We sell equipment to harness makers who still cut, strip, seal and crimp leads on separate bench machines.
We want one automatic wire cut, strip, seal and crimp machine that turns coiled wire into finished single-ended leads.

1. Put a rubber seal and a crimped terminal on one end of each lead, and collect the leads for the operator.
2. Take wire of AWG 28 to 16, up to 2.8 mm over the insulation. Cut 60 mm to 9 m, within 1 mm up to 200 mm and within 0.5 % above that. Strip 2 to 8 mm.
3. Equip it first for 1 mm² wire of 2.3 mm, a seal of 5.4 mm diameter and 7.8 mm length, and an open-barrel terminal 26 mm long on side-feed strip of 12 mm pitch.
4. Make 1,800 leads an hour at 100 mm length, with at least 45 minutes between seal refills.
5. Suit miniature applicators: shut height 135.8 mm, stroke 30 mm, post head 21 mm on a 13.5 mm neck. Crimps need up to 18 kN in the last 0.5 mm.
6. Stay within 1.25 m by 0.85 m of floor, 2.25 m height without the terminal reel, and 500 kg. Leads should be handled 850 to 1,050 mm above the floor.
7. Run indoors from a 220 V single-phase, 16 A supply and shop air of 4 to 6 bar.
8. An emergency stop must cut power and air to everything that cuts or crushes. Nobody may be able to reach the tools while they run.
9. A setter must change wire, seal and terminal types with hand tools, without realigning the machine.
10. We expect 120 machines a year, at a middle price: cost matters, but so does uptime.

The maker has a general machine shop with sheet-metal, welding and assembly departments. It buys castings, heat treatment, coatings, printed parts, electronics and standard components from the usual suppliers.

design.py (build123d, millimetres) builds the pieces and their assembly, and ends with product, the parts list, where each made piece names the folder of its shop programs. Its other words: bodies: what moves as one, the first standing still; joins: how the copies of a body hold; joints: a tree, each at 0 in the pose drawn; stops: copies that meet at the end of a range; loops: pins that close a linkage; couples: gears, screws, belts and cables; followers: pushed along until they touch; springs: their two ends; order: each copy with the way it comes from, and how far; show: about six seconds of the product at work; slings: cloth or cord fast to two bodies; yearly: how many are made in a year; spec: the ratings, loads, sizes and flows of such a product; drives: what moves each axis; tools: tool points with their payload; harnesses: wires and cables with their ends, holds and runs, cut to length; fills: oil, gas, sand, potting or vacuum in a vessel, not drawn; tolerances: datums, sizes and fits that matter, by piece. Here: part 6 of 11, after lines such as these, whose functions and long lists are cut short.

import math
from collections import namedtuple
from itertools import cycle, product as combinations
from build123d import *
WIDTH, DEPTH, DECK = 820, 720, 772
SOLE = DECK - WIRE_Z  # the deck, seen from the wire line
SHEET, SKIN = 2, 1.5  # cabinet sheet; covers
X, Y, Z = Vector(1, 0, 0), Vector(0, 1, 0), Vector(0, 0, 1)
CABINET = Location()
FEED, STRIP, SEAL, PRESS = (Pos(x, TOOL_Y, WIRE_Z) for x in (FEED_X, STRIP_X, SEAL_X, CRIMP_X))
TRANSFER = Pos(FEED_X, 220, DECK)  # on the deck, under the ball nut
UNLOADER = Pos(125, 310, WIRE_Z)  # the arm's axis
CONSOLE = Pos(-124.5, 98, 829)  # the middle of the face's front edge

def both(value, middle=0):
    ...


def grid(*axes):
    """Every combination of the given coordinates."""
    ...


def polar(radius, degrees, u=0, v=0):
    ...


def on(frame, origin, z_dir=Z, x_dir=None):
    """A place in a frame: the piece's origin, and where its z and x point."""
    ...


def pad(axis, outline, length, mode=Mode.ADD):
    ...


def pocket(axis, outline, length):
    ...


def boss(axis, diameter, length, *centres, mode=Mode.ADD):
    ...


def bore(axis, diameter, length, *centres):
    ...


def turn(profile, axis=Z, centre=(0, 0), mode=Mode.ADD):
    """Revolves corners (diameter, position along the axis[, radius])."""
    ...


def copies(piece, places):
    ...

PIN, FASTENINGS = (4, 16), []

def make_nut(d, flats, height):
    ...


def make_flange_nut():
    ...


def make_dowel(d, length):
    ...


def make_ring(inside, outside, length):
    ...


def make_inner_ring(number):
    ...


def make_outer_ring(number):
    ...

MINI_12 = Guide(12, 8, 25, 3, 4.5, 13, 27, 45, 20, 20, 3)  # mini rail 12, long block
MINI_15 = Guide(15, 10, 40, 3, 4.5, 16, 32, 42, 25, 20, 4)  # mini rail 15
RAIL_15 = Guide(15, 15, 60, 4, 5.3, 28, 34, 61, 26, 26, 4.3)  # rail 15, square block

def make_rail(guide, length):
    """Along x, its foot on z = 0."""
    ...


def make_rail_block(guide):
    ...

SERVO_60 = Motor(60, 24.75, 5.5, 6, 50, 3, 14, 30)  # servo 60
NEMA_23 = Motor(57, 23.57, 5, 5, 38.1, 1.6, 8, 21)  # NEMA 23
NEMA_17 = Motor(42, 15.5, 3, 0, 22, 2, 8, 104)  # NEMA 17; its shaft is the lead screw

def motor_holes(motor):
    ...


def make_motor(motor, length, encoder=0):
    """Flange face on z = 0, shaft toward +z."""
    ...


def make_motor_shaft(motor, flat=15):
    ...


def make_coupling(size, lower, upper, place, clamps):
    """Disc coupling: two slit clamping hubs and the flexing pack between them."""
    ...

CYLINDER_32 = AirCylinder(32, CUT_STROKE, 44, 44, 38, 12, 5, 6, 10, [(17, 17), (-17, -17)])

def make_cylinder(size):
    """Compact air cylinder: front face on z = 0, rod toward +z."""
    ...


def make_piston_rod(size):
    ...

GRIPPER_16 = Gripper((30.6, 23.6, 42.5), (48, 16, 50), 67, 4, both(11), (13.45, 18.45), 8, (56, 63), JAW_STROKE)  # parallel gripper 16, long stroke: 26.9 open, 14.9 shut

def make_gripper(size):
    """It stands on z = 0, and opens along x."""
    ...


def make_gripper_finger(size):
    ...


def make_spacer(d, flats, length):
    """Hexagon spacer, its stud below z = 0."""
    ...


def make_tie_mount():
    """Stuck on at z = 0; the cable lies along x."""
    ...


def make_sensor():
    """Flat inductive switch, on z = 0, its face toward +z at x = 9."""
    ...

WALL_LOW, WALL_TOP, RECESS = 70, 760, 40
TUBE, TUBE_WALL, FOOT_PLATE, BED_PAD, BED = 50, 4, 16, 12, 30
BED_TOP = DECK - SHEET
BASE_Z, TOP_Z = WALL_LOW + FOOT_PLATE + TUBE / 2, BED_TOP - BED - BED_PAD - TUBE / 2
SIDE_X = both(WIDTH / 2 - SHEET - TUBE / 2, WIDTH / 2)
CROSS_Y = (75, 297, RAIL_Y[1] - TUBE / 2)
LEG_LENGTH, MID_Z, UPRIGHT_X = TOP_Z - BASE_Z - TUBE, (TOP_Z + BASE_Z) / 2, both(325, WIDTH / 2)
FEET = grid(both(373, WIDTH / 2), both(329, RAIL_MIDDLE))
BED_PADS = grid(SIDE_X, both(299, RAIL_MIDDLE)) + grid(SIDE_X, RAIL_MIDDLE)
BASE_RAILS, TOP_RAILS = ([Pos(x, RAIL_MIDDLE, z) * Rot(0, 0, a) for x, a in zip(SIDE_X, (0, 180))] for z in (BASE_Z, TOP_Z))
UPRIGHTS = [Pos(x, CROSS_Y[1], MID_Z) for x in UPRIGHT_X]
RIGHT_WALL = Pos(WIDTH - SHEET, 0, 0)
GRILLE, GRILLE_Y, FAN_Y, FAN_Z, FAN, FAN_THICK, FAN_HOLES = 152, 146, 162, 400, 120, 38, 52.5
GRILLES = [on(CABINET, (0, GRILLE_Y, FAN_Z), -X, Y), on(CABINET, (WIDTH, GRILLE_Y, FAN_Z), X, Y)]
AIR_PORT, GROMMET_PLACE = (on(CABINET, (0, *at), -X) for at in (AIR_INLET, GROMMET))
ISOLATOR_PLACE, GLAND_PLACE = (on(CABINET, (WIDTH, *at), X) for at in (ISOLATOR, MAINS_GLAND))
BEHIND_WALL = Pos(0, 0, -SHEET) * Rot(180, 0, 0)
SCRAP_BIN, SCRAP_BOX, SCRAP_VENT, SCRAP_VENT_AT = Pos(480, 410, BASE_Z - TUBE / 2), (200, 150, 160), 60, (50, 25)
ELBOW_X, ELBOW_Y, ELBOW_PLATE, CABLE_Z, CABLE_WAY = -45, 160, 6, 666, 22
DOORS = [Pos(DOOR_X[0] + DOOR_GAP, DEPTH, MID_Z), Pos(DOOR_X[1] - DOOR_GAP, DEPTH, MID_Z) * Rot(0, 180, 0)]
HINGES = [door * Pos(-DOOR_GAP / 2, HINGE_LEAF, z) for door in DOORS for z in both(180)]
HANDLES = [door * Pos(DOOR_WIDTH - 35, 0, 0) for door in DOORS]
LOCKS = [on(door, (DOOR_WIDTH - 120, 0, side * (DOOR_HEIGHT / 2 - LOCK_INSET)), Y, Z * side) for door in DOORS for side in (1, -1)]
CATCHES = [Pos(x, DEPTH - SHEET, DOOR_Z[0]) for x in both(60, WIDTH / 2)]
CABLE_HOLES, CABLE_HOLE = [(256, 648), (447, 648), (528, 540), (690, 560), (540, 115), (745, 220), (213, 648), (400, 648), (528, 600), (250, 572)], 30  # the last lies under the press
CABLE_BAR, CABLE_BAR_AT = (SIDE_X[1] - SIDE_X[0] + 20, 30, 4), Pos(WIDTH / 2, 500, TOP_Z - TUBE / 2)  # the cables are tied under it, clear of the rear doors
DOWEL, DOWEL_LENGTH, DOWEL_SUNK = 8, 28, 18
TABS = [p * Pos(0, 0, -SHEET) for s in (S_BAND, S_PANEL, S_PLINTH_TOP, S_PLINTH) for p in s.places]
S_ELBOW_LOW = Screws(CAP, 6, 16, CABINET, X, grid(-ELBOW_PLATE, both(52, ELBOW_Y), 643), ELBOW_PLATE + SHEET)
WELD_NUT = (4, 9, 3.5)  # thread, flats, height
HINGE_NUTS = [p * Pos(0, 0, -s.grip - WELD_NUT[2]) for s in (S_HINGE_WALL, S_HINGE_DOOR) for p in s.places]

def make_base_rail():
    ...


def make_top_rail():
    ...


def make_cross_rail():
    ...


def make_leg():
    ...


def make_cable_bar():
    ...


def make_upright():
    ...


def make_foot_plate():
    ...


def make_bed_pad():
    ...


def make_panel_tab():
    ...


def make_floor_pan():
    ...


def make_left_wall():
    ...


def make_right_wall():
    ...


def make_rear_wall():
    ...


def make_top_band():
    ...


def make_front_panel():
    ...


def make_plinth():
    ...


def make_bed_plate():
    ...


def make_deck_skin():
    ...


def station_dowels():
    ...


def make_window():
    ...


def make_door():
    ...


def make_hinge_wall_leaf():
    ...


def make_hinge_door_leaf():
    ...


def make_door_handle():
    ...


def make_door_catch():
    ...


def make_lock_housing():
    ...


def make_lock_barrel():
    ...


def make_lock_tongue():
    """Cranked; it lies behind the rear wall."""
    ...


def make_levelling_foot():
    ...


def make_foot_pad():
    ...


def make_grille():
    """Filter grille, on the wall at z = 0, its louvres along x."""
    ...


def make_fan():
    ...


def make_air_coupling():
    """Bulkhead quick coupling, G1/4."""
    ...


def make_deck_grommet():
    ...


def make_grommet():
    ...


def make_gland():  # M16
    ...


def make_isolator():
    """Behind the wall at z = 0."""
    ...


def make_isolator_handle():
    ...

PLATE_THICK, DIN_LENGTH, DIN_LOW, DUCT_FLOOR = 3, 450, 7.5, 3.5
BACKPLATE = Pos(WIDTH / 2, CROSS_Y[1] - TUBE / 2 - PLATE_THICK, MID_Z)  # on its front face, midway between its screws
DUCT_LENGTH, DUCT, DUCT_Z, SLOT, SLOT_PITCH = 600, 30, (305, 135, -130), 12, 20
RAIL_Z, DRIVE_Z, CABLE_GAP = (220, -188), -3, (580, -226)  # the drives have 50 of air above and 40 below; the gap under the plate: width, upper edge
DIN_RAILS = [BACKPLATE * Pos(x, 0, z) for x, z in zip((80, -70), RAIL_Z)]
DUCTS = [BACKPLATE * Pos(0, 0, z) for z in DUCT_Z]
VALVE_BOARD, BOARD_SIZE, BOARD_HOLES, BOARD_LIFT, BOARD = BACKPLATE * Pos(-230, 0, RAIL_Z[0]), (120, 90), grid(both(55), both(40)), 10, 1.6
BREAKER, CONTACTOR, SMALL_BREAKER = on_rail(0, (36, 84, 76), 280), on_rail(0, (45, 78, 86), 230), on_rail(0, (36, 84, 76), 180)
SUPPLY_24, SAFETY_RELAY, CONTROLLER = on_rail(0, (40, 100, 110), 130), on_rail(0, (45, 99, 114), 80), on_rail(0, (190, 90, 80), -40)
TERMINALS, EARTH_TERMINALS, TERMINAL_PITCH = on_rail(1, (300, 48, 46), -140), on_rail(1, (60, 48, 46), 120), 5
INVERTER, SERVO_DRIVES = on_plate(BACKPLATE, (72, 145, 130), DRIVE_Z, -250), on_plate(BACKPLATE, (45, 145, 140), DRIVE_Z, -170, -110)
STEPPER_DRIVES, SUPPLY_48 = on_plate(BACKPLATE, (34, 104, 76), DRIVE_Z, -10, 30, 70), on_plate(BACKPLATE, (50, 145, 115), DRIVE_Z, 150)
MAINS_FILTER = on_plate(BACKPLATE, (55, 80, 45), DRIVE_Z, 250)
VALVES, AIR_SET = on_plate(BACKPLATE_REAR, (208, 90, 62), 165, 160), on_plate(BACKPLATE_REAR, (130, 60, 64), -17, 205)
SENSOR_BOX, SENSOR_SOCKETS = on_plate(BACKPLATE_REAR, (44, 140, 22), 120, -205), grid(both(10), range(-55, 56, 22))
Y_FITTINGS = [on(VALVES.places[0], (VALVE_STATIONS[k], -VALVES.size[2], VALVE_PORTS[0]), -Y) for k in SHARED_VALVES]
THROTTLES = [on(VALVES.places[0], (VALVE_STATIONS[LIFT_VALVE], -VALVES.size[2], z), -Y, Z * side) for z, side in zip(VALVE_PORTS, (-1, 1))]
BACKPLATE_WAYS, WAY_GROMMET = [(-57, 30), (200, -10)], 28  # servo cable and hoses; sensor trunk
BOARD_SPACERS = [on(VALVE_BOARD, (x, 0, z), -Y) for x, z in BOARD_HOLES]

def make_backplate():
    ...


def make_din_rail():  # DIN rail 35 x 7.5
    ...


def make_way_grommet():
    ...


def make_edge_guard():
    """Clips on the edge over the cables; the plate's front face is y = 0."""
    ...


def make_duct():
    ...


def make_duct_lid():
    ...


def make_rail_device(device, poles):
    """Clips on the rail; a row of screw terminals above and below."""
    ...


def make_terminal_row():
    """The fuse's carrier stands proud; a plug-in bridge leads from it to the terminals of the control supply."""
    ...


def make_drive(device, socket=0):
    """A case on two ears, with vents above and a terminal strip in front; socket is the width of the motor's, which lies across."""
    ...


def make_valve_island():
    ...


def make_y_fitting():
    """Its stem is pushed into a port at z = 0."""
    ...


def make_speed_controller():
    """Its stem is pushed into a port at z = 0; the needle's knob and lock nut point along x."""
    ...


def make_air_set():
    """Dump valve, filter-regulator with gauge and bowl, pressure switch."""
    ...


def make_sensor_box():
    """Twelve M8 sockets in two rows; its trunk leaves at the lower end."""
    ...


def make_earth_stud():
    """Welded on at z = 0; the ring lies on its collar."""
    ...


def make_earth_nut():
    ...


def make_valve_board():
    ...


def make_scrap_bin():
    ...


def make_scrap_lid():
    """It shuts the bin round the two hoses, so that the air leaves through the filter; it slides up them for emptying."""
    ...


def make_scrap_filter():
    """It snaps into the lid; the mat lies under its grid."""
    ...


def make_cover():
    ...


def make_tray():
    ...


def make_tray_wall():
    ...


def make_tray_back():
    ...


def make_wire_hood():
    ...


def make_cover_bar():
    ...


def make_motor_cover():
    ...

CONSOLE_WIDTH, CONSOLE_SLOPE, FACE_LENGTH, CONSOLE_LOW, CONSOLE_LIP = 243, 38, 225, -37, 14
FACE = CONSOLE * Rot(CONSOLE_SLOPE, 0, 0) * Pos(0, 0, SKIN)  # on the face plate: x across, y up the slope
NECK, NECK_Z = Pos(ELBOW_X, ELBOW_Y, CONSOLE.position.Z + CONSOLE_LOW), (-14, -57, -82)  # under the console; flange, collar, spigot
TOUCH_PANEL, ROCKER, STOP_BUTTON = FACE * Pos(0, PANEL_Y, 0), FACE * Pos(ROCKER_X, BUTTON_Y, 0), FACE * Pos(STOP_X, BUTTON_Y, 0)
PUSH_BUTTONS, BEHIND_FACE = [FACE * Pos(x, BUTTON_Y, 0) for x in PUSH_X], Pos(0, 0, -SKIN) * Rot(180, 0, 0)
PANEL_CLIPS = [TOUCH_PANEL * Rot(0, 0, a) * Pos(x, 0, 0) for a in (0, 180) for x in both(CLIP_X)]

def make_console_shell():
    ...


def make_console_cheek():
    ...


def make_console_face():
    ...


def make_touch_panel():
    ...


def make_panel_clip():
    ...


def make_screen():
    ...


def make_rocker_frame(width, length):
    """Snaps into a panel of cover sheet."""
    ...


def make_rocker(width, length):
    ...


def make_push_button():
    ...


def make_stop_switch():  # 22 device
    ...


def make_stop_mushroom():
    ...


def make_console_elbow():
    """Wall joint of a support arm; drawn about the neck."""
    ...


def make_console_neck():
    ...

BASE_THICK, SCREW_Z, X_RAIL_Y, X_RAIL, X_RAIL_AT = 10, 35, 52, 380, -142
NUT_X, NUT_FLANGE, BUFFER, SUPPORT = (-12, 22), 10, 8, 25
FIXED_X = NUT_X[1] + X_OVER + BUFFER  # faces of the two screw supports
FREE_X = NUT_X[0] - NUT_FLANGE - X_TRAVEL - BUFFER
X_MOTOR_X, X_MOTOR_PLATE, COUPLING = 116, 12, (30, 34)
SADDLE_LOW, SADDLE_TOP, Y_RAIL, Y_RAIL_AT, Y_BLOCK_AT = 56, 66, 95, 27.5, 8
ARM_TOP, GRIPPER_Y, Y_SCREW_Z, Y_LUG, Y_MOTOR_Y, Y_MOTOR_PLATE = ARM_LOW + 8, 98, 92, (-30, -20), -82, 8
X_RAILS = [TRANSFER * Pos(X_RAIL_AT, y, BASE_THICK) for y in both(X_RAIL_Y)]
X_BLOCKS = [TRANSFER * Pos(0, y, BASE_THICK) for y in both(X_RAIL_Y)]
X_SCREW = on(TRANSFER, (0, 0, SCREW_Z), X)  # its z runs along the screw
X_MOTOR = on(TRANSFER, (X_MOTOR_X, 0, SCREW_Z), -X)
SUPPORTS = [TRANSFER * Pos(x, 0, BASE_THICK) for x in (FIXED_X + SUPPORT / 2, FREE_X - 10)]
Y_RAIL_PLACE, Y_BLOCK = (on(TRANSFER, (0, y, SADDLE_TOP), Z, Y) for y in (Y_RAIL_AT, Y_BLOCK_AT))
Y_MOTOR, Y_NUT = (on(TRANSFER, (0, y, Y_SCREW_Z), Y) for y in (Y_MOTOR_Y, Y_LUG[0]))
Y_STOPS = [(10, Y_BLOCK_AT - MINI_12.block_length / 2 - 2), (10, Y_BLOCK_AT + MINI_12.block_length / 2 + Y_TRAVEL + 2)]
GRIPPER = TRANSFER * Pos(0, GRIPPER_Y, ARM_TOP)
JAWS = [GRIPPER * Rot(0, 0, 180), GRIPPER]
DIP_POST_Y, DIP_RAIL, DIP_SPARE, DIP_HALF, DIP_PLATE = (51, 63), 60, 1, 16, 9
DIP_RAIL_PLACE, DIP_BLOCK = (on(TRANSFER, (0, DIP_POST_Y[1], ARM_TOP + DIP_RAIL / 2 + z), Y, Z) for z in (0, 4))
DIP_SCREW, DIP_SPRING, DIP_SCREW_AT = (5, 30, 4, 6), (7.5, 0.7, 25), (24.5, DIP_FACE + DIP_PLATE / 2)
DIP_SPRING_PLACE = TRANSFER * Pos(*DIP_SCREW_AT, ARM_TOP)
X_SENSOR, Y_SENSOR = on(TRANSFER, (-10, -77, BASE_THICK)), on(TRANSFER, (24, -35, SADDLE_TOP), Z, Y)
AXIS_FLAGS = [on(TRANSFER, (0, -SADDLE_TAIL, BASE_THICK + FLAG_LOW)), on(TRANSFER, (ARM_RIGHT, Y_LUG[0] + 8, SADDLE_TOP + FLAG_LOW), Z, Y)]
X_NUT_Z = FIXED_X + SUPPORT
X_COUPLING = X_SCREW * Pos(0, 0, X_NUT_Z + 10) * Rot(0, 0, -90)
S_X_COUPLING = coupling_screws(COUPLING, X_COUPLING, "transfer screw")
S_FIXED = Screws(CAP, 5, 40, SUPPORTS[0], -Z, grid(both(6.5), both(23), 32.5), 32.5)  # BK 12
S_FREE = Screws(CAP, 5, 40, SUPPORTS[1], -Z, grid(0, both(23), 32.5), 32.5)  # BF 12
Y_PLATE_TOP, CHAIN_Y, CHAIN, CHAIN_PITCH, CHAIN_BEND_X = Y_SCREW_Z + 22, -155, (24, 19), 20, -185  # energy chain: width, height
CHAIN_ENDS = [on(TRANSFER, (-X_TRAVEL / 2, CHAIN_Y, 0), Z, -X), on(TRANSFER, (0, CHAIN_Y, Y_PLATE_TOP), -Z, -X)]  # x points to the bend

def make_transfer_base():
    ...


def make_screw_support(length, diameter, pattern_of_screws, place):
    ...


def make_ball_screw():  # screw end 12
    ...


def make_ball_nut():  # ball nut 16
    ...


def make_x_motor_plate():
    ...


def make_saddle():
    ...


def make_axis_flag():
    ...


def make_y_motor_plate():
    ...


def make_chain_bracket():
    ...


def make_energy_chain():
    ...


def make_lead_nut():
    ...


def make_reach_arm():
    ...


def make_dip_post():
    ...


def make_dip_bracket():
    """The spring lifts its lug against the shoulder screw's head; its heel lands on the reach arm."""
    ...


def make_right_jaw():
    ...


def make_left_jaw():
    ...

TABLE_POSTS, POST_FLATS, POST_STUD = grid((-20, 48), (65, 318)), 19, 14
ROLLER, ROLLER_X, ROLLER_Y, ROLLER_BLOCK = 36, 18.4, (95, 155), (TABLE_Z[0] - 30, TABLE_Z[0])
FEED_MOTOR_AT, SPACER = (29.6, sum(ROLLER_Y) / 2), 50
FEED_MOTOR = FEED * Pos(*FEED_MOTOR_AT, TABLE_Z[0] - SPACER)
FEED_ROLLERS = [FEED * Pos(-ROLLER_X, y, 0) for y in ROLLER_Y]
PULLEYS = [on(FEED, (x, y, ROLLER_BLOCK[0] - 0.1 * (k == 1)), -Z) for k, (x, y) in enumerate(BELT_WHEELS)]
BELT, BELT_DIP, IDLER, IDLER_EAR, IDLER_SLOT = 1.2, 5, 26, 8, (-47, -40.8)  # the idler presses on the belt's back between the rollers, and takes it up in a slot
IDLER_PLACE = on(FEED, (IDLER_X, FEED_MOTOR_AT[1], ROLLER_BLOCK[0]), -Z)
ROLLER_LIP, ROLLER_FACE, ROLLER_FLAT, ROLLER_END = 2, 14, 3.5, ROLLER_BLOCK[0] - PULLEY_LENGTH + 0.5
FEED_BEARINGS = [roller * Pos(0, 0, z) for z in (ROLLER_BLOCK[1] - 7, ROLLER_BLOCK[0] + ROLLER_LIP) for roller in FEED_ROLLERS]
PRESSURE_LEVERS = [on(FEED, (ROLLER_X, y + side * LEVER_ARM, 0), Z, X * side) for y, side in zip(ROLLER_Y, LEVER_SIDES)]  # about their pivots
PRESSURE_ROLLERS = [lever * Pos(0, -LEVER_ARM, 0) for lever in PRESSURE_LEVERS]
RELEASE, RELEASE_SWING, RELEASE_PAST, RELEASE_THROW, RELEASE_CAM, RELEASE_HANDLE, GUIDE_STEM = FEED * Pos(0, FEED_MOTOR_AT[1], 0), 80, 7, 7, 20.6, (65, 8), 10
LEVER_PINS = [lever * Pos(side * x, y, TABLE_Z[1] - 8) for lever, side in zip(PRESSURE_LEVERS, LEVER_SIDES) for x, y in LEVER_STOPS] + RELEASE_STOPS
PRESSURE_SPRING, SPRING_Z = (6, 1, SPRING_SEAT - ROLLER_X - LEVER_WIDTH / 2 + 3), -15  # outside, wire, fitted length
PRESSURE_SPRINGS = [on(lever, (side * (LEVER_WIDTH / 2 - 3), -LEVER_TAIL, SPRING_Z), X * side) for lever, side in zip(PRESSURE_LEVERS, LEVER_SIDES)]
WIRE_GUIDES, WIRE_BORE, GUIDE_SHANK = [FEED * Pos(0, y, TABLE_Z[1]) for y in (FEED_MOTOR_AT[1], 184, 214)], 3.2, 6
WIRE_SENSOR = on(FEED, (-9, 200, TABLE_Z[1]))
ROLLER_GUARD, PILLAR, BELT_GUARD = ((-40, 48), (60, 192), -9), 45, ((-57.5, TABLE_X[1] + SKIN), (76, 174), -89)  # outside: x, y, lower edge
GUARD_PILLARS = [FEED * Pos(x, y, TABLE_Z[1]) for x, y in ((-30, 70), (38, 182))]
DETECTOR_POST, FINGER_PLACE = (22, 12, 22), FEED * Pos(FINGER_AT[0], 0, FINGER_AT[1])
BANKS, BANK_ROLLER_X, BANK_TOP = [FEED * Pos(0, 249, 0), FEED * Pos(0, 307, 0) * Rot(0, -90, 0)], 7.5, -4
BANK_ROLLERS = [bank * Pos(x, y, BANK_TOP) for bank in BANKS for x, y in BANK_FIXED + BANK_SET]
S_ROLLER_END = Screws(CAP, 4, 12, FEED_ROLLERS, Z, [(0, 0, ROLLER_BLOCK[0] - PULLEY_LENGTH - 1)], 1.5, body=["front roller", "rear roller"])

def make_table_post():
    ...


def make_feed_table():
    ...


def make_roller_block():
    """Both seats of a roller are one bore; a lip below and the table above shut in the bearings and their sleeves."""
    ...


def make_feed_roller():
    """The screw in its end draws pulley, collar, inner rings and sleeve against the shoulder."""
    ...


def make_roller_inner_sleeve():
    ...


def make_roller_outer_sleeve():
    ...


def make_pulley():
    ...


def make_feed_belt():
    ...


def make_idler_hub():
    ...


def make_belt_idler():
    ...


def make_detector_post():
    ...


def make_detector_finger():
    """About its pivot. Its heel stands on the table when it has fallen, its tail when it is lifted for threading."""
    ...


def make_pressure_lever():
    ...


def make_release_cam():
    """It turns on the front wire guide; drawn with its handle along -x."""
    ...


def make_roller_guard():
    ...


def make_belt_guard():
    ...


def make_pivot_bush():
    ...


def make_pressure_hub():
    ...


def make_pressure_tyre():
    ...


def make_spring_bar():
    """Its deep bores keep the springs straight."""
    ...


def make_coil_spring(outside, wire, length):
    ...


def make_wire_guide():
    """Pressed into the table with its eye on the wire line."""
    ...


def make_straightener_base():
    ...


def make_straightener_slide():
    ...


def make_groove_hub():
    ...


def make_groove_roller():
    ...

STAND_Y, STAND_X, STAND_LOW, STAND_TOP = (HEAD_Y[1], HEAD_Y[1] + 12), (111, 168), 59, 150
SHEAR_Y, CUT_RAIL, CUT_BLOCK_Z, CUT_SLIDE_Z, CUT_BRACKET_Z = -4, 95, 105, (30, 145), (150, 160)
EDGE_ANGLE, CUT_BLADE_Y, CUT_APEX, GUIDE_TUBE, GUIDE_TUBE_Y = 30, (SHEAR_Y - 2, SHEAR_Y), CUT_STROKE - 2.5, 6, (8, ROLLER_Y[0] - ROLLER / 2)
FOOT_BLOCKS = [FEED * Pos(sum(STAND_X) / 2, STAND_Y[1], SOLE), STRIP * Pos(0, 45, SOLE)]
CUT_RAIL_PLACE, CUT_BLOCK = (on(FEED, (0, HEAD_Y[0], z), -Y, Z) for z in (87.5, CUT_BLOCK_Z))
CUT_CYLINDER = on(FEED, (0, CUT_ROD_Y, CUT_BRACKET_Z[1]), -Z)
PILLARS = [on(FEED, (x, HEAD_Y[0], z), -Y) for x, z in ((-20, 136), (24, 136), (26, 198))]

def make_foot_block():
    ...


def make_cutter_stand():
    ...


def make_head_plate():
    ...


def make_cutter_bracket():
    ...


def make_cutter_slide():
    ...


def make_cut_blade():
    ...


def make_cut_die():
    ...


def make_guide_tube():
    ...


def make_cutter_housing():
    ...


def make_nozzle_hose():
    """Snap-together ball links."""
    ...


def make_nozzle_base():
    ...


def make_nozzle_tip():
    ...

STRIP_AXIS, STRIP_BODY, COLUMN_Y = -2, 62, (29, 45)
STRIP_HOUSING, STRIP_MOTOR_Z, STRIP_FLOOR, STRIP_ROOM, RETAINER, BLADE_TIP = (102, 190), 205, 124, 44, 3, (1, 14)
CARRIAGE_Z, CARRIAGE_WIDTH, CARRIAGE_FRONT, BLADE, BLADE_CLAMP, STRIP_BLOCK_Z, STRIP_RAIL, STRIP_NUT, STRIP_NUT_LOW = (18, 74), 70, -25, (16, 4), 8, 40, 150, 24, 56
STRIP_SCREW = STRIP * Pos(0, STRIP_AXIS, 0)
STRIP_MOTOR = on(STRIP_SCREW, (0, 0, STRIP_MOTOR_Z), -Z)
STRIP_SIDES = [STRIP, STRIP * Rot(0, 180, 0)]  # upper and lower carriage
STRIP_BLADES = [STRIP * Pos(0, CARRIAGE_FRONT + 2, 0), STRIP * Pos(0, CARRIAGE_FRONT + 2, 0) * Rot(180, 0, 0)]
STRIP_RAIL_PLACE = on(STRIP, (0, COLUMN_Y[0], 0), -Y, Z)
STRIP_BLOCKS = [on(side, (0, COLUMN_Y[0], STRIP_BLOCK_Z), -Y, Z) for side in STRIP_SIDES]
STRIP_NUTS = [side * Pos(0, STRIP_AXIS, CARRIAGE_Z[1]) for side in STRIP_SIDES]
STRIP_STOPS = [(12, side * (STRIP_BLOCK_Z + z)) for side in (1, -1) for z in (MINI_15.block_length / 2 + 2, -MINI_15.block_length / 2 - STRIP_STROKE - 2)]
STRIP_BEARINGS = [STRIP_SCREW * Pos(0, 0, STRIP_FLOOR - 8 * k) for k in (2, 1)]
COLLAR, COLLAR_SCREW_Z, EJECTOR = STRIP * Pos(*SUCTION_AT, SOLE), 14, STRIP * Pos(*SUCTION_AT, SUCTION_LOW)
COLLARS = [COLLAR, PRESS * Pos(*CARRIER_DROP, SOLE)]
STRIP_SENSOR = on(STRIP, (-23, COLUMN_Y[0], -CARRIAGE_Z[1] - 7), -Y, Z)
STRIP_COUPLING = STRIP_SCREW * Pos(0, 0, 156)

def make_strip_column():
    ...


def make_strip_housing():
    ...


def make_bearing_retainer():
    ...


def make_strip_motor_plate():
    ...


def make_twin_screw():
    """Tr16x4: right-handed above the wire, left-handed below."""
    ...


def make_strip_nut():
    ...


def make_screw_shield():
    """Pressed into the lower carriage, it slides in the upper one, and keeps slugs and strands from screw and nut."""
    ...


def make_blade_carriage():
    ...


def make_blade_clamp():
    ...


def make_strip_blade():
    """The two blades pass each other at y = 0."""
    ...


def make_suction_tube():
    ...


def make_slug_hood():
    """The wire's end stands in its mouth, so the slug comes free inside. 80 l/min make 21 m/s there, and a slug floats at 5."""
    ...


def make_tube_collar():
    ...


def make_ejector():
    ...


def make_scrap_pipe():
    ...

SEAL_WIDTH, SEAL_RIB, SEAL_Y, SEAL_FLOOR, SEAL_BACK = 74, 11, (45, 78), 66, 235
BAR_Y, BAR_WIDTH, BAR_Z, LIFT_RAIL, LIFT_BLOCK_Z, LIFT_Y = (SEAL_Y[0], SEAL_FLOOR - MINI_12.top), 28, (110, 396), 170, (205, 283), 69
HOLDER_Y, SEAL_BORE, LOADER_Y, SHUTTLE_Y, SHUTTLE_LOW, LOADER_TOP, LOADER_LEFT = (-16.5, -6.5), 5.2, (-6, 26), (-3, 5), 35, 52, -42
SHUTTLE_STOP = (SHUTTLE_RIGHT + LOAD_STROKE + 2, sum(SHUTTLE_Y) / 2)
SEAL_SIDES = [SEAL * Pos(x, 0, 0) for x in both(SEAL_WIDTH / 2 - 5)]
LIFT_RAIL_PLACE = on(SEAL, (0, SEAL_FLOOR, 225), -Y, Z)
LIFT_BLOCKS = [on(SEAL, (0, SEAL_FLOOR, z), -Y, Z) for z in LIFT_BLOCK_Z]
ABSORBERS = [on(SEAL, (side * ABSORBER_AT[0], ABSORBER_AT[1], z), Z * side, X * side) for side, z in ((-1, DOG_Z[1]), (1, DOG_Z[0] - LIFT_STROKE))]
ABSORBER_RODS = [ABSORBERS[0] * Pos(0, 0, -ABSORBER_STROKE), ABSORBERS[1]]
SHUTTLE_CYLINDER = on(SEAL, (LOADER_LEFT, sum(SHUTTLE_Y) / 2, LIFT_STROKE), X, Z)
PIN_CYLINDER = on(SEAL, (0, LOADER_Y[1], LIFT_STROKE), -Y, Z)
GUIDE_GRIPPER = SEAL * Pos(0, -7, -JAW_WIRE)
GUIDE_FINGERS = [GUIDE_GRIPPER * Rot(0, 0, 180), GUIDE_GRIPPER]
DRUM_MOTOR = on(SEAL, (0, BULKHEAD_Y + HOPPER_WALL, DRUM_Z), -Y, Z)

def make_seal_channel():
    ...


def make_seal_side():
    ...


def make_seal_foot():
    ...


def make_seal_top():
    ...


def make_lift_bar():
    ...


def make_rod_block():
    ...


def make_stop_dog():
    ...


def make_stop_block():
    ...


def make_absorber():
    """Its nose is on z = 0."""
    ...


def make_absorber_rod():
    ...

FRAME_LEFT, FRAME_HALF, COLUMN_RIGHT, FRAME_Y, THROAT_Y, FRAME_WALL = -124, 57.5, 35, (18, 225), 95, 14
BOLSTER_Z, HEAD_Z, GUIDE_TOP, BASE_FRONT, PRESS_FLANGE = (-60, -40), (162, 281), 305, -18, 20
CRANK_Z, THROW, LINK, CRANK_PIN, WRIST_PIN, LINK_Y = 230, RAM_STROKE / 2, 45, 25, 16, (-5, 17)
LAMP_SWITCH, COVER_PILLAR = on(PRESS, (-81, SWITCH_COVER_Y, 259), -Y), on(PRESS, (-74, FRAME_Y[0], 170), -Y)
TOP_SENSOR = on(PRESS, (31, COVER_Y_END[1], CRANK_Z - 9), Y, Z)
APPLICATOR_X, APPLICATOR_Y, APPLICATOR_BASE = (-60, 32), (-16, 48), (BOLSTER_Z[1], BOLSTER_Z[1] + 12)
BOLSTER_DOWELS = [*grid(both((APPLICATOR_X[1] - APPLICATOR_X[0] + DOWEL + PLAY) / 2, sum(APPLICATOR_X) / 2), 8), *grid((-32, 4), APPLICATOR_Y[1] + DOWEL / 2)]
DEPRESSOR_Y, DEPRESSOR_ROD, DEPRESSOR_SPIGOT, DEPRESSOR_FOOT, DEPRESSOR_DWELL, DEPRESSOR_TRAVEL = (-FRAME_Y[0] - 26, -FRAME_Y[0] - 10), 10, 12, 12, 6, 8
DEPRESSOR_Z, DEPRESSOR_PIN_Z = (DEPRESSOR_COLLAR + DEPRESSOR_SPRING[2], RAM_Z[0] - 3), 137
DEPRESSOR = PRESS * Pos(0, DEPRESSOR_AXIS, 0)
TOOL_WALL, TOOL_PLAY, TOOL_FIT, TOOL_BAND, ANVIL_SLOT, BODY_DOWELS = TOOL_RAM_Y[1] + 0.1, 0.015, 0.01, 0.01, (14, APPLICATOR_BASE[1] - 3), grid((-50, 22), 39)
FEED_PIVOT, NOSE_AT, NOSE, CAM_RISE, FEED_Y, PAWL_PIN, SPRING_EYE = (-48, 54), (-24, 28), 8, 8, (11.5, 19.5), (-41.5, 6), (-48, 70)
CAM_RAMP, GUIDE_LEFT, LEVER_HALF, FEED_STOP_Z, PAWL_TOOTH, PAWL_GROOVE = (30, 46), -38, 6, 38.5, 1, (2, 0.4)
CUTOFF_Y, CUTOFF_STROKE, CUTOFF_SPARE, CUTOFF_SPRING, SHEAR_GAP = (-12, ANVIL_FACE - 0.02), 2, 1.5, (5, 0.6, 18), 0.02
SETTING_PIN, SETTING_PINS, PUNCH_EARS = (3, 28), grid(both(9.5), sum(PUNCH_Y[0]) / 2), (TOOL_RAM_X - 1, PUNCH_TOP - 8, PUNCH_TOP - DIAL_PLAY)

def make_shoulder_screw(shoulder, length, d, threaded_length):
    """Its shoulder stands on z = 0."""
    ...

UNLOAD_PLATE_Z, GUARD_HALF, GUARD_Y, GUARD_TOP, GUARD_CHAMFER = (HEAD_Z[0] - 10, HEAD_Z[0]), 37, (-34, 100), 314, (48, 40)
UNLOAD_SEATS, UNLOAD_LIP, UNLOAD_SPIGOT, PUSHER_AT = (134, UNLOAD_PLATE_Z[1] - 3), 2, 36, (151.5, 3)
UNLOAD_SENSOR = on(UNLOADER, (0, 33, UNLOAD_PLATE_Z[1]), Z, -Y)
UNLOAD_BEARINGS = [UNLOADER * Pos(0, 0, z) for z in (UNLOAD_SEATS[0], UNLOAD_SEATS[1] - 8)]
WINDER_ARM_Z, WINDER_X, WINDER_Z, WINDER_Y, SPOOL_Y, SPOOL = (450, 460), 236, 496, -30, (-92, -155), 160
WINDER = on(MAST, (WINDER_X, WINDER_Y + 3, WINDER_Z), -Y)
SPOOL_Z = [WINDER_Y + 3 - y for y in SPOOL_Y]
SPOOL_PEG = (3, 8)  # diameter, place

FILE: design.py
def make_spool_half():
    half, (peg, at) = (SPOOL_Z[1] - SPOOL_Z[0]) / 2, SPOOL_PEG
    with BuildPart() as part:
        turn([(8.2, 0), (SPOOL, 0), (SPOOL, 2.5), (26, 2.5), (24, half), (8.2, half)])
        for k in range(5):
            drop = [(*polar(r, 72 * k + a), radius) for r, a, radius in ((4, 0, 5), (72, -24, 16), (72, 24, 16))]
            pocket(Z, drop, (0, 2.5))
        pocket(Z, [(*polar(r, a - 36), 1) for r, a in ((28, -2.5), (56, -3), (56, 3), (28, 2.5))], (0, 2.5))  # the paper's end is tucked in here
        turn([(8.2, 0), (26, 0), (26, 2.5), (8.2, 2.5)])
        boss(Z, peg, (half, half + peg), (0, at))  # each half's peg drives the other
        bore(Z, peg + 0.3, (half - peg - 0.5, half), (0, -at))
    return part.part


def make_wing_nut():
    with BuildPart() as part:
        turn([(6, 0), (12, 0), (9.6, 7.8), (6, 7.8)])
        for side in (-1, 1):
            pad(Y, [(side * 4.5, 2.8), (side * 15, 12, 2), (side * 12, 16.5, 2), (side * 4, 7.8)], 2.4)
    return part.part


# ---------------------------------------------------------------- assembly
def up(place, z):
    return place * Pos(0, 0, z)


UNLOAD_SPACERS = [UNLOADER * Pos(x, y, UNLOAD_PLATE_Z[1]) for x, y in motor_holes(NEMA_23)]
FEED_SPACERS = [on(FEED_MOTOR, (x, y, SPACER), -Z) for x, y in motor_holes(NEMA_23)]
LINK_PLACE, CUTOFF_SPRING_PLACE = PRESS * Pos(0, 0, CRANK_Z + THROW), PRESS * Pos(0, sum(CUTOFF_Y) / 2, ANVIL_SLOT[1])
GRIPPERS, FINGERS = [GRIPPER, GUIDE_GRIPPER], JAWS + GUIDE_FINGERS
SENSORS = [X_SENSOR, Y_SENSOR, WIRE_SENSOR, TOP_SENSOR, UNLOAD_SENSOR, STRIP_SENSOR]
GEAR_MOTORS, SMALL_CYLINDERS = [DRUM_MOTOR, WINDER], [SHUTTLE_CYLINDER, PIN_CYLINDER]
STOP_NUT = on(PRESS, (FEED_PIVOT[0] - LEVER_HALF, sum(FEED_Y) / 2, FEED_STOP_Z), -X)
PINS = [*LEVER_PINS, *[TRANSFER * Pos(x, y, SADDLE_LOW) for x, y in Y_STOPS], *[on(STRIP, (x, COLUMN_Y[0] + 8, z), -Y) for x, z in STRIP_STOPS], SEAL * Pos(*SHUTTLE_STOP, SHUTTLE_LOW - 8),
        *[PRESS * Pos(x, y, APPLICATOR_BASE[1] - PIN[1] / 2) for x, y in BODY_DOWELS],
        on(DEPRESSOR, (0, DEPRESSOR_ROD / 2 - 1, DEPRESSOR_PIN_Z), -Y)]  # stops of levers and cam, reach, stripper and shuttle; the applicator body's dowels; the depressor's cross pin
LONG_PINS = [PRESS * Pos(x, y, PUNCH_EARS[2]) for x, y in SETTING_PINS]
FIELD_X = {"unloader": -260, "winder": -240, "press": -200, "lamp": -160, "hopper": -120, "ioniser": -80, "feed": -40, "fan": -280, "fuse": 0, "control": -20}  # the cables' places on the terminal row
ENTRY_X = [WIDTH / 2 + FIELD_X[name] for name in ("unloader", "winder", "press", "hopper", "ioniser", "feed", "lamp")]  # where they come in under the backplate
STUD_COLLAR, STUD_LENGTH, RING, BOND_X = 6, 17, 1, (720, 560)
EARTH_STUDS = [on(CABINET, (WIDTH - SHEET, 130, 250), -X), on(CABINET, (WIDTH - SHEET, 225, 270), -X), on(CONSOLE, (-20, 70, CONSOLE_LOW + SKIN)),
               *[on(CABINET, (x, DEPTH - SHEET, z), -Y) for half, z in ((280, 420), (336, 280)) for x in both(half, WIDTH / 2)],
               on(CABINET, (SHEET, 215, 590), X),  # supply, backplate, console, doors, beside the doors, beside the console
               *[on(CABINET, (BOND_X[0], y + SHEET, z), Y) for y, z in ((0, TOP_Z), (RECESS, 260), (0, BASE_Z - 10))],  # top band, front panel, plinth
               *[on(CABINET, (BOND_X[1], y, z), way) for y, z, way in ((CROSS_Y[0] - TUBE / 2, TOP_Z, -Y), (CROSS_Y[0] + 5, BASE_Z + TUBE / 2, Z), (CROSS_Y[0] - TUBE / 2, BASE_Z - 10, -Y))]]  # on the frame behind each
TIE_MOUNTS = [
    *[on(CABINET, (x, CROSS_Y[1], BASE_Z + TUBE / 2), Z, -Y) for x in ENTRY_X[:6]],
    *[on(SEAL, (-SEAL_WIDTH / 2, 190, z), -X, -Z) for z in (250, 20)], on(SEAL, (SEAL_WIDTH / 2, 150, 60), X, -Z),
    on(UNLOADER, (SKIN - GUARD_HALF, 72, 236), X, Y), *[on(PRESS, (x, FRAME_Y[1], 20), Y, -Z) for x in (-49, -112, -91, -70)], *CHAIN_ENDS,
    on(CABINET, (ENTRY_X[6], CROSS_Y[1], BASE_Z + TUBE / 2), Z, -Y), on(PRESS, (FRAME_LEFT + FRAME_WALL + 2, 100, 232), X, Y), on(PRESS, (20, FRAME_Y[1], 20), Y, -Z),
    on(CABINET, (SIDE_X[0], ELBOW_Y, TOP_Z - TUBE / 2), -Z, X), on(PRESS, (-28, FRAME_Y[1], 20), Y, -Z),
    *[on(CABINET, (UPRIGHT_X[0] - TUBE / 2, CROSS_Y[1], z), -X, Y) for z in (630, 600)],
    *[on(BACKPLATE, (x, 0, (DUCT_Z[duct] + DUCT_Z[2]) / 2), -Y, Z) for x, duct in ((336, 0), (314, 1))],
    *[on(STRIP, (-12, COLUMN_Y[1], z), Y, -Z) for z in (85, -45)], *[on(SEAL, (SEAL_WIDTH / 2, 100, z), X, Y) for z in (-135, -71)], on(SEAL, (-SEAL_WIDTH / 2, 100, 110), -X, Y),
    *[on(FEED, (x, STAND_Y[1], z), Y, -Z) for x, z in ((75, 75), (125, -40))], *[on(CABINET, (x, CROSS_Y[0], TOP_Z - TUBE / 2), -Z, X) for x in (650, 380)],
    on(CABINET, (480, 570, BED_TOP - BED), -Z, X), on(PRESS, (FRAME_LEFT, 130, 180), -X, Y), on(TRANSFER, (0, Y_MOTOR_Y - 20, Y_PLATE_TOP + SHEET), Z, Y - X),
    *[on(SEAL, (-SEAL_WIDTH / 2, 100, z), -X, Y) for z in (140, -20)], on(PRESS, (FRAME_LEFT, 90, -100), -X, Y)]

if __name__ == "__main__":
    assembly = Compound(children=[
        *copies(make_base_rail(), BASE_RAILS),  # Base rail
        *copies(make_top_rail(), TOP_RAILS),  # Top rail
        *copies(make_cross_rail(), [Pos(WIDTH / 2, y, z) for z, y in grid((BASE_Z, TOP_Z), CROSS_Y)]),  # Cross rail
        *copies(make_leg(), [Pos(at) for at in grid(SIDE_X, CROSS_Y[::2], MID_Z)]),  # Leg
        *copies(make_upright(), UPRIGHTS),  # Upright
        CABLE_BAR_AT * make_cable_bar(),  # Cable bar-1
        *copies(make_foot_plate(), [Pos(x, y, WALL_LOW) for x, y in FEET]),  # Foot plate
        *copies(make_bed_pad(), [Pos(x, y, TOP_Z + TUBE / 2) for x, y in BED_PADS]),  # Bed pad
        *copies(make_panel_tab(), TABS),  # Panel tab
        CABINET * make_floor_pan(),  # Floor pan-1
        CABINET * make_left_wall(),  # Left wall-1
        RIGHT_WALL * make_right_wall(),  # Right wall-1
        CABINET * make_rear_wall(),  # Rear wall-1
        CABINET * make_top_band(),  # Top band-1
        CABINET * make_front_panel(),  # Front panel-1
        CABINET * make_plinth(),  # Plinth-1
        CABINET * make_bed_plate(),  # Bed plate-1
        CABINET * make_deck_skin(),  # Deck skin-1
        *copies(make_deck_grommet(), [Pos(*hole, BED_TOP) for hole in CABLE_HOLES[:-1]]),  # Deck grommet
        *copies(make_dowel(DOWEL, DOWEL_LENGTH), station_dowels() + [PRESS * Pos(x, y, BOLSTER_Z[1] - DOWEL_SUNK) for x, y in BOLSTER_DOWELS]),  # Station dowel
        CABINET * make_window(),  # Window-1
        *copies(make_door(), DOORS),  # Door
        *copies(make_hinge_wall_leaf(), HINGES),  # Hinge wall leaf
        *copies(make_hinge_door_leaf(), HINGES),  # Hinge door leaf
        *copies(make_door_handle(), HANDLES),  # Door handle

        *copies(make_door_catch(), CATCHES),  # Door catch
        *copies(make_lock_housing(), LOCKS),  # Door lock
        *copies(make_lock_barrel(), LOCKS),  # Lock barrel
        *copies(make_lock_tongue(), LOCKS),  # Lock tongue
        *copies(make_levelling_foot(), [Pos(at) for at in FEET]),  # Levelling foot
        *copies(make_foot_pad(), [Pos(at) for at in FEET]),  # Foot pad
        *copies(make_nut(16, 24, 8), [Pos(x, y, WALL_LOW - 8) for x, y in FEET]),  # Foot nut
        *copies(make_grille(), GRILLES),  # Filter grille
        Pos(SHEET, FAN_Y, FAN_Z) * make_fan(),  # Fan-1
        AIR_PORT * make_air_coupling(),  # Air coupling-1
        AIR_PORT * BEHIND_WALL * make_nut(13.16, 17, 5),  # Bulkhead nut-1
        GROMMET_PLACE * make_grommet(),  # Grommet-1
        GLAND_PLACE * make_gland(),  # Mains gland-1
        GLAND_PLACE * BEHIND_WALL * make_nut(16, 20, 5),  # Gland nut-1
        up(ISOLATOR_PLACE, -SHEET) * make_isolator(),  # Isolator-1
        ISOLATOR_PLACE * make_isolator_handle(),  # Isolator handle-1
        SCRAP_BIN * make_scrap_bin(),  # Scrap bin-1
        SCRAP_BIN * make_scrap_lid(),  # Scrap lid-1
        SCRAP_BIN * Pos(*SCRAP_VENT_AT, SCRAP_BOX[2]) * make_scrap_filter(),  # Scrap filter-1
        *copies(make_tie_mount(), TIE_MOUNTS),  # Tie mount

        BACKPLATE * make_backplate(),  # Backplate-1
        *copies(make_din_rail(), DIN_RAILS),  # DIN rail
        *copies(make_duct(), DUCTS),  # Wiring duct
        *copies(make_duct_lid(), DUCTS),  # Duct lid
        *copies(make_rail_device(BREAKER, 2), BREAKER.places),  # Breaker
        *copies(make_rail_device(SMALL_BREAKER, 2), SMALL_BREAKER.places),  # Small breaker
        *copies(make_way_grommet(), [on(BACKPLATE, (x, PLATE_THICK, z), -Y) for x, z in BACKPLATE_WAYS]),  # Way grommet
        BACKPLATE * Pos(0, 0, CABLE_GAP[1]) * make_edge_guard(),  # Edge guard-1
        *copies(make_sensor_box(), SENSOR_BOX.places),  # Sensor box
        *copies(make_earth_stud(), EARTH_STUDS),  # Earth stud
        *copies(make_earth_nut(), [up(place, STUD_COLLAR + RING) for place in EARTH_STUDS] + [on(place, (0, 0, -S_ELBOW_LOW.grip), -Z) for place in S_ELBOW_LOW.places]),  # Earth nut
        *copies(make_rail_device(CONTACTOR, 5), CONTACTOR.places),  # Contactor
        *copies(make_rail_device(SAFETY_RELAY, 8), SAFETY_RELAY.places),  # Safety relay
        *copies(make_rail_device(SUPPLY_24, 4), SUPPLY_24.places),  # Control supply
        *copies(make_rail_device(CONTROLLER, 24), CONTROLLER.places),  # Controller
        *copies(make_terminal_row(), TERMINALS.places),  # Terminal row
        *copies(make_rail_device(EARTH_TERMINALS, 12), EARTH_TERMINALS.places),  # Earth terminals
        *copies(make_drive(INVERTER), INVERTER.places),  # Inverter
        *copies(make_drive(SERVO_DRIVES, 34), SERVO_DRIVES.places),  # Servo drive
        *copies(make_drive(STEPPER_DRIVES), STEPPER_DRIVES.places),  # Stepper drive
        *copies(make_drive(SUPPLY_48), SUPPLY_48.places),  # Stepper supply
        *copies(make_drive(MAINS_FILTER), MAINS_FILTER.places),  # Mains filter
        *copies(make_valve_island(), VALVES.places),  # Valve island
        *copies(make_y_fitting(), Y_FITTINGS),  # Branch fitting
        *copies(make_speed_controller(), THROTTLES),  # Speed controller
        *copies(make_air_set(), AIR_SET.places),  # Air set
        *copies(make_spacer(3, 5.5, BOARD_LIFT), BOARD_SPACERS),  # Board spacer
        on(VALVE_BOARD, (0, -BOARD_LIFT, 0), -Y) * make_valve_board(),  # Valve board-1

        CABINET * make_cover(),  # Cover-1
        CABINET * make_tray(),  # Tray-1
        CABINET * make_tray_wall(),  # Tray wall-1
        CABINET * make_tray_back(),  # Tray back-1
        CABINET * make_wire_hood(),  # Wire hood-1
        CABINET * make_cover_bar(),  # Cover bar-1
        CABINET * make_motor_cover(),  # Motor cover-1

        NECK * make_console_elbow(),  # Console elbow-1
        NECK * make_console_neck(),  # Console neck-1
        *copies(make_nut(*WELD_NUT), HINGE_NUTS),  # Hinge nut
        CONSOLE * make_console_shell(),  # Console shell-1
        *copies(make_console_cheek(), [CONSOLE * Pos(x, 0, 0) for x in both((CONSOLE_WIDTH - SKIN) / 2)]),  # Console cheek
        FACE * make_console_face(),  # Console face-1
        TOUCH_PANEL * make_touch_panel(),  # Touch panel-1
        TOUCH_PANEL * make_screen(),  # Screen-1
        *copies(make_panel_clip(), PANEL_CLIPS),  # Panel clip
        ROCKER * make_rocker_frame(22, 28),  # Power switch-1
        ROCKER * make_rocker(22, 28),  # Power rocker-1
        *copies(make_push_button(), PUSH_BUTTONS),  # Push button
        *copies(make_nut(19, 22, 3), [p * BEHIND_FACE for p in PUSH_BUTTONS] + [p * BEHIND_WALL for p in LOCKS]),  # Panel nut
        STOP_BUTTON * make_stop_switch(),  # Emergency stop-1
        STOP_BUTTON * make_stop_mushroom(),  # Stop mushroom-1
        STOP_BUTTON * BEHIND_FACE * make_nut(22, 26, 6),  # Stop button nut-1

        TRANSFER * make_transfer_base(),  # Transfer base-1
        *copies(make_rail(RAIL_15, X_RAIL), X_RAILS),  # Transfer rail
        *copies(make_rail_block(RAIL_15), X_BLOCKS),  # Transfer block
        SUPPORTS[0] * make_screw_support(SUPPORT, 12, S_FIXED, SUPPORTS[0]),  # Fixed support-1
        SUPPORTS[1] * make_screw_support(20, 10, S_FREE, SUPPORTS[1]),  # Free support-1
        *copies(make_ring(17, 27, BUFFER), [up(X_SCREW, z) for z in (FIXED_X - BUFFER, FREE_X)]),  # Buffer
        X_SCREW * make_ball_screw(),  # Ball screw-1
        X_SCREW * make_ball_nut(),  # Ball nut-1
        *copies(make_nut(12, 18, 6), [up(X_SCREW, X_NUT_Z), up(STRIP_SCREW, STRIP_FLOOR), up(UNLOADER, UNLOAD_SEATS[1])]),  # Lock nut
        *copies(make_coupling(COUPLING, 10, SERVO_60.shaft, X_COUPLING, S_X_COUPLING), [X_COUPLING, STRIP_COUPLING]),  # Servo coupling
        TRANSFER * make_x_motor_plate(),  # Transfer motor plate-1
        X_MOTOR * make_motor(SERVO_60, 100, 24),  # Transfer motor-1
        X_MOTOR * make_motor_shaft(SERVO_60, 0),  # Transfer motor shaft-1
        TRANSFER * make_saddle(),  # Saddle-1
        *copies(make_axis_flag(), AXIS_FLAGS),  # Axis flag
        Y_RAIL_PLACE * make_rail(MINI_12, Y_RAIL),  # Short rail-1
        CUT_RAIL_PLACE * make_rail(MINI_12, CUT_RAIL),  # Short rail-2
        *copies(make_rail_block(MINI_12), [Y_BLOCK, CUT_BLOCK, *LIFT_BLOCKS, DIP_BLOCK]),  # Small block
        TRANSFER * make_y_motor_plate(),  # Reach motor plate-1
        TRANSFER * make_chain_bracket(),  # Chain bracket-1
        TRANSFER * make_energy_chain(),  # Energy chain-1
        Y_MOTOR * make_motor(NEMA_17, 40),  # Reach motor-1
        Y_MOTOR * make_motor_shaft(NEMA_17, 0),  # Reach screw-1
        Y_NUT * make_lead_nut(),  # Reach nut-1
        TRANSFER * make_reach_arm(),  # Reach arm-1
        TRANSFER * make_dip_post(),  # Dip post-1
        DIP_RAIL_PLACE * make_rail(MINI_12, DIP_RAIL),  # Dip rail-1
        TRANSFER * make_dip_bracket(),  # Dip bracket-1
        DIP_SPRING_PLACE * make_coil_spring(*DIP_SPRING),  # Dip spring-1
        DIP_SPRING_PLACE * make_shoulder_screw(*DIP_SCREW),  # Dip screw-1
        *copies(make_gripper(GRIPPER_16), GRIPPERS),  # Gripper
        *copies(make_gripper_finger(GRIPPER_16), FINGERS),  # Gripper finger
        GRIPPER * make_left_jaw(),  # Left jaw-1
        GRIPPER * make_right_jaw(),  # Right jaw-1
        *copies(make_sensor(), SENSORS),  # Proximity switch

        *copies(make_table_post(), [FEED * Pos(x, y, SOLE) for x, y in TABLE_POSTS]),  # Table post
        FEED * make_feed_table(),  # Feed table-1
        FEED * make_roller_block(),  # Roller block-1
        *copies(make_inner_ring("608"), FEED_BEARINGS),  # Roller bearing inner
        *copies(make_outer_ring("608"), FEED_BEARINGS),  # Roller bearing outer
        *copies(make_roller_inner_sleeve(), [up(place, 7) for place in FEED_BEARINGS[2:]]),  # Roller inner sleeve
        *copies(make_roller_outer_sleeve(), [up(place, 7) for place in FEED_BEARINGS[2:]]),  # Roller outer sleeve
        *copies(make_ring(8, 12, ROLLER_LIP), [up(place, ROLLER_BLOCK[0]) for place in FEED_ROLLERS] + [up(WINDER, SPOOL_Z[0] - ROLLER_LIP)]),  # Roller shim
        *copies(make_ring(4.3, 12, 1), [up(place, -1) for place in S_ROLLER_END.places]),  # Roller washer
        *copies(make_feed_roller(), FEED_ROLLERS),  # Feed roller
        *copies(make_pulley(), PULLEYS),  # Pulley
        FEED * make_feed_belt(),  # Feed belt-1
        IDLER_PLACE * make_idler_hub(),  # Idler hub-1
        IDLER_PLACE * make_belt_idler(),  # Belt idler-1
        on(IDLER_PLACE, (0, 0, -IDLER_EAR), -Z) * make_flange_nut(),  # Idler nut-1
        *copies(make_spacer(4, 7, SPACER), FEED_SPACERS + UNLOAD_SPACERS),  # Motor spacer
        FEED_MOTOR * make_motor(NEMA_23, 56),  # Stepper-1
        FEED_MOTOR * make_motor_shaft(NEMA_23),  # Stepper shaft-1
        *copies(make_pressure_lever(), PRESSURE_LEVERS),  # Pressure lever
        *copies(make_pivot_bush(), PRESSURE_LEVERS),  # Pivot bush
        *copies(make_pressure_hub(), PRESSURE_ROLLERS),  # Pressure roller hub
        *copies(make_pressure_tyre(), PRESSURE_ROLLERS),  # Pressure roller
        *copies(make_dowel(*PIN), PINS),  # Dowel pin
        FEED * make_spring_bar(),  # Spring bar-1
        *copies(make_coil_spring(*PRESSURE_SPRING), PRESSURE_SPRINGS),  # Pressure spring
        *copies(make_wire_guide(), WIRE_GUIDES),  # Wire guide
        RELEASE * Rot(0, 0, -RELEASE_SWING / 2) * make_release_cam(),  # Release cam-1
        FEED * make_roller_guard(),  # Roller guard-1
        FEED * make_belt_guard(),  # Belt guard-1
        FEED * make_detector_post(),  # Detector post-1
        FINGER_PLACE * make_detector_finger(),  # Detector finger-1
        *copies(make_straightener_base(), BANKS),  # Straightener base
        *copies(make_straightener_slide(), BANKS),  # Straightener slide
        *copies(make_groove_hub(), BANK_ROLLERS),  # Groove roller hub
        *copies(make_groove_roller(), BANK_ROLLERS),  # Groove roller

        *copies(make_foot_block(), FOOT_BLOCKS),  # Foot block
        FEED * make_cutter_stand(),  # Cutter stand-1
        FEED * make_head_plate(),  # Head plate-1
        FEED * make_cutter_bracket(),  # Cutter bracket-1
        CUT_CYLINDER * make_cylinder(CYLINDER_32),  # Cutter cylinder-1
        CUT_CYLINDER * make_piston_rod(CYLINDER_32),  # Cutter piston-1
        FEED * make_cutter_slide(),  # Cutter slide-1
        FEED * make_cut_blade(),  # Cutter blade-1
        FEED * make_cut_die(),  # Cutter die-1
        on(FEED, (0, GUIDE_TUBE_Y[0], 0), Y) * make_guide_tube(),  # Guide tube-1
        *copies(make_spacer(3, 5.5, PILLAR), [*PILLARS, COVER_PILLAR, *GUARD_PILLARS]),  # Pillar
        FEED * make_cutter_housing(),  # Cutter housing-1
        FEED * make_nozzle_base(),  # Nozzle base-1
        FEED * make_nozzle_hose(),  # Nozzle hose-1
        FEED * make_nozzle_tip(),  # Nozzle tip-1

        STRIP * make_strip_column(),  # Stripper column-1
        STRIP * make_strip_housing(),  # Stripper housing-1
        STRIP * make_strip_motor_plate(),  # Stripper motor plate-1
        STRIP_MOTOR * make_motor(SERVO_60, 70, 22),  # Stripper motor-1
        STRIP_MOTOR * make_motor_shaft(SERVO_60, 0),  # Stripper motor shaft-1
        *copies(make_inner_ring("6001"), STRIP_BEARINGS + UNLOAD_BEARINGS),  # Spindle bearing inner
        *copies(make_outer_ring("6001"), STRIP_BEARINGS + UNLOAD_BEARINGS),  # Spindle bearing outer
        STRIP_SCREW * make_bearing_retainer(),  # Bearing retainer-1
        STRIP_SCREW * make_twin_screw(),  # Twin screw-1
        *copies(make_strip_nut(), STRIP_NUTS),  # Twin screw nut
        STRIP_SCREW * make_screw_shield(),  # Screw shield-1
        STRIP_RAIL_PLACE * make_rail(MINI_15, STRIP_RAIL),  # Stripper rail-1
        *copies(make_rail_block(MINI_15), STRIP_BLOCKS),  # Stripper block
        *copies(make_blade_carriage(), STRIP_SIDES),  # Blade carriage
        *copies(make_blade_clamp(), STRIP_SIDES),  # Blade clamp
        *copies(make_strip_blade(), STRIP_BLADES),  # Stripping blade
        STRIP * make_suction_tube(),  # Suction tube-1
        STRIP * make_slug_hood(),  # Slug hood-1
        *copies(make_tube_collar(), COLLARS),  # Tube collar
        EJECTOR * make_ejector(),  # Ejector-1
        *copies(make_scrap_pipe(), COLLARS),  # Scrap pipe

        SEAL * make_seal_foot(),  # Seal foot-1
        SEAL * make_seal_channel(),  # Seal channel-1
        *copies(make_seal_side(), SEAL_SIDES),  # Seal side
        SEAL * make_seal_top(),  # Seal top-1
        LIFT_RAIL_PLACE * make_rail(MINI_12, LIFT_RAIL),  # Lift rail-1
        SEAL * make_lift_bar(),  # Lift bar-1
        SEAL * make_rod_block(),  # Rod block-1
        SEAL * make_stop_dog(),  # Stop dog-1
        *copies(make_stop_block(), ABSORBERS),  # Stop block
        *copies(make_absorber(), ABSORBERS),  # Shock absorber
        *copies(make_absorber_rod(), ABSORBER_RODS),  # Absorber rod
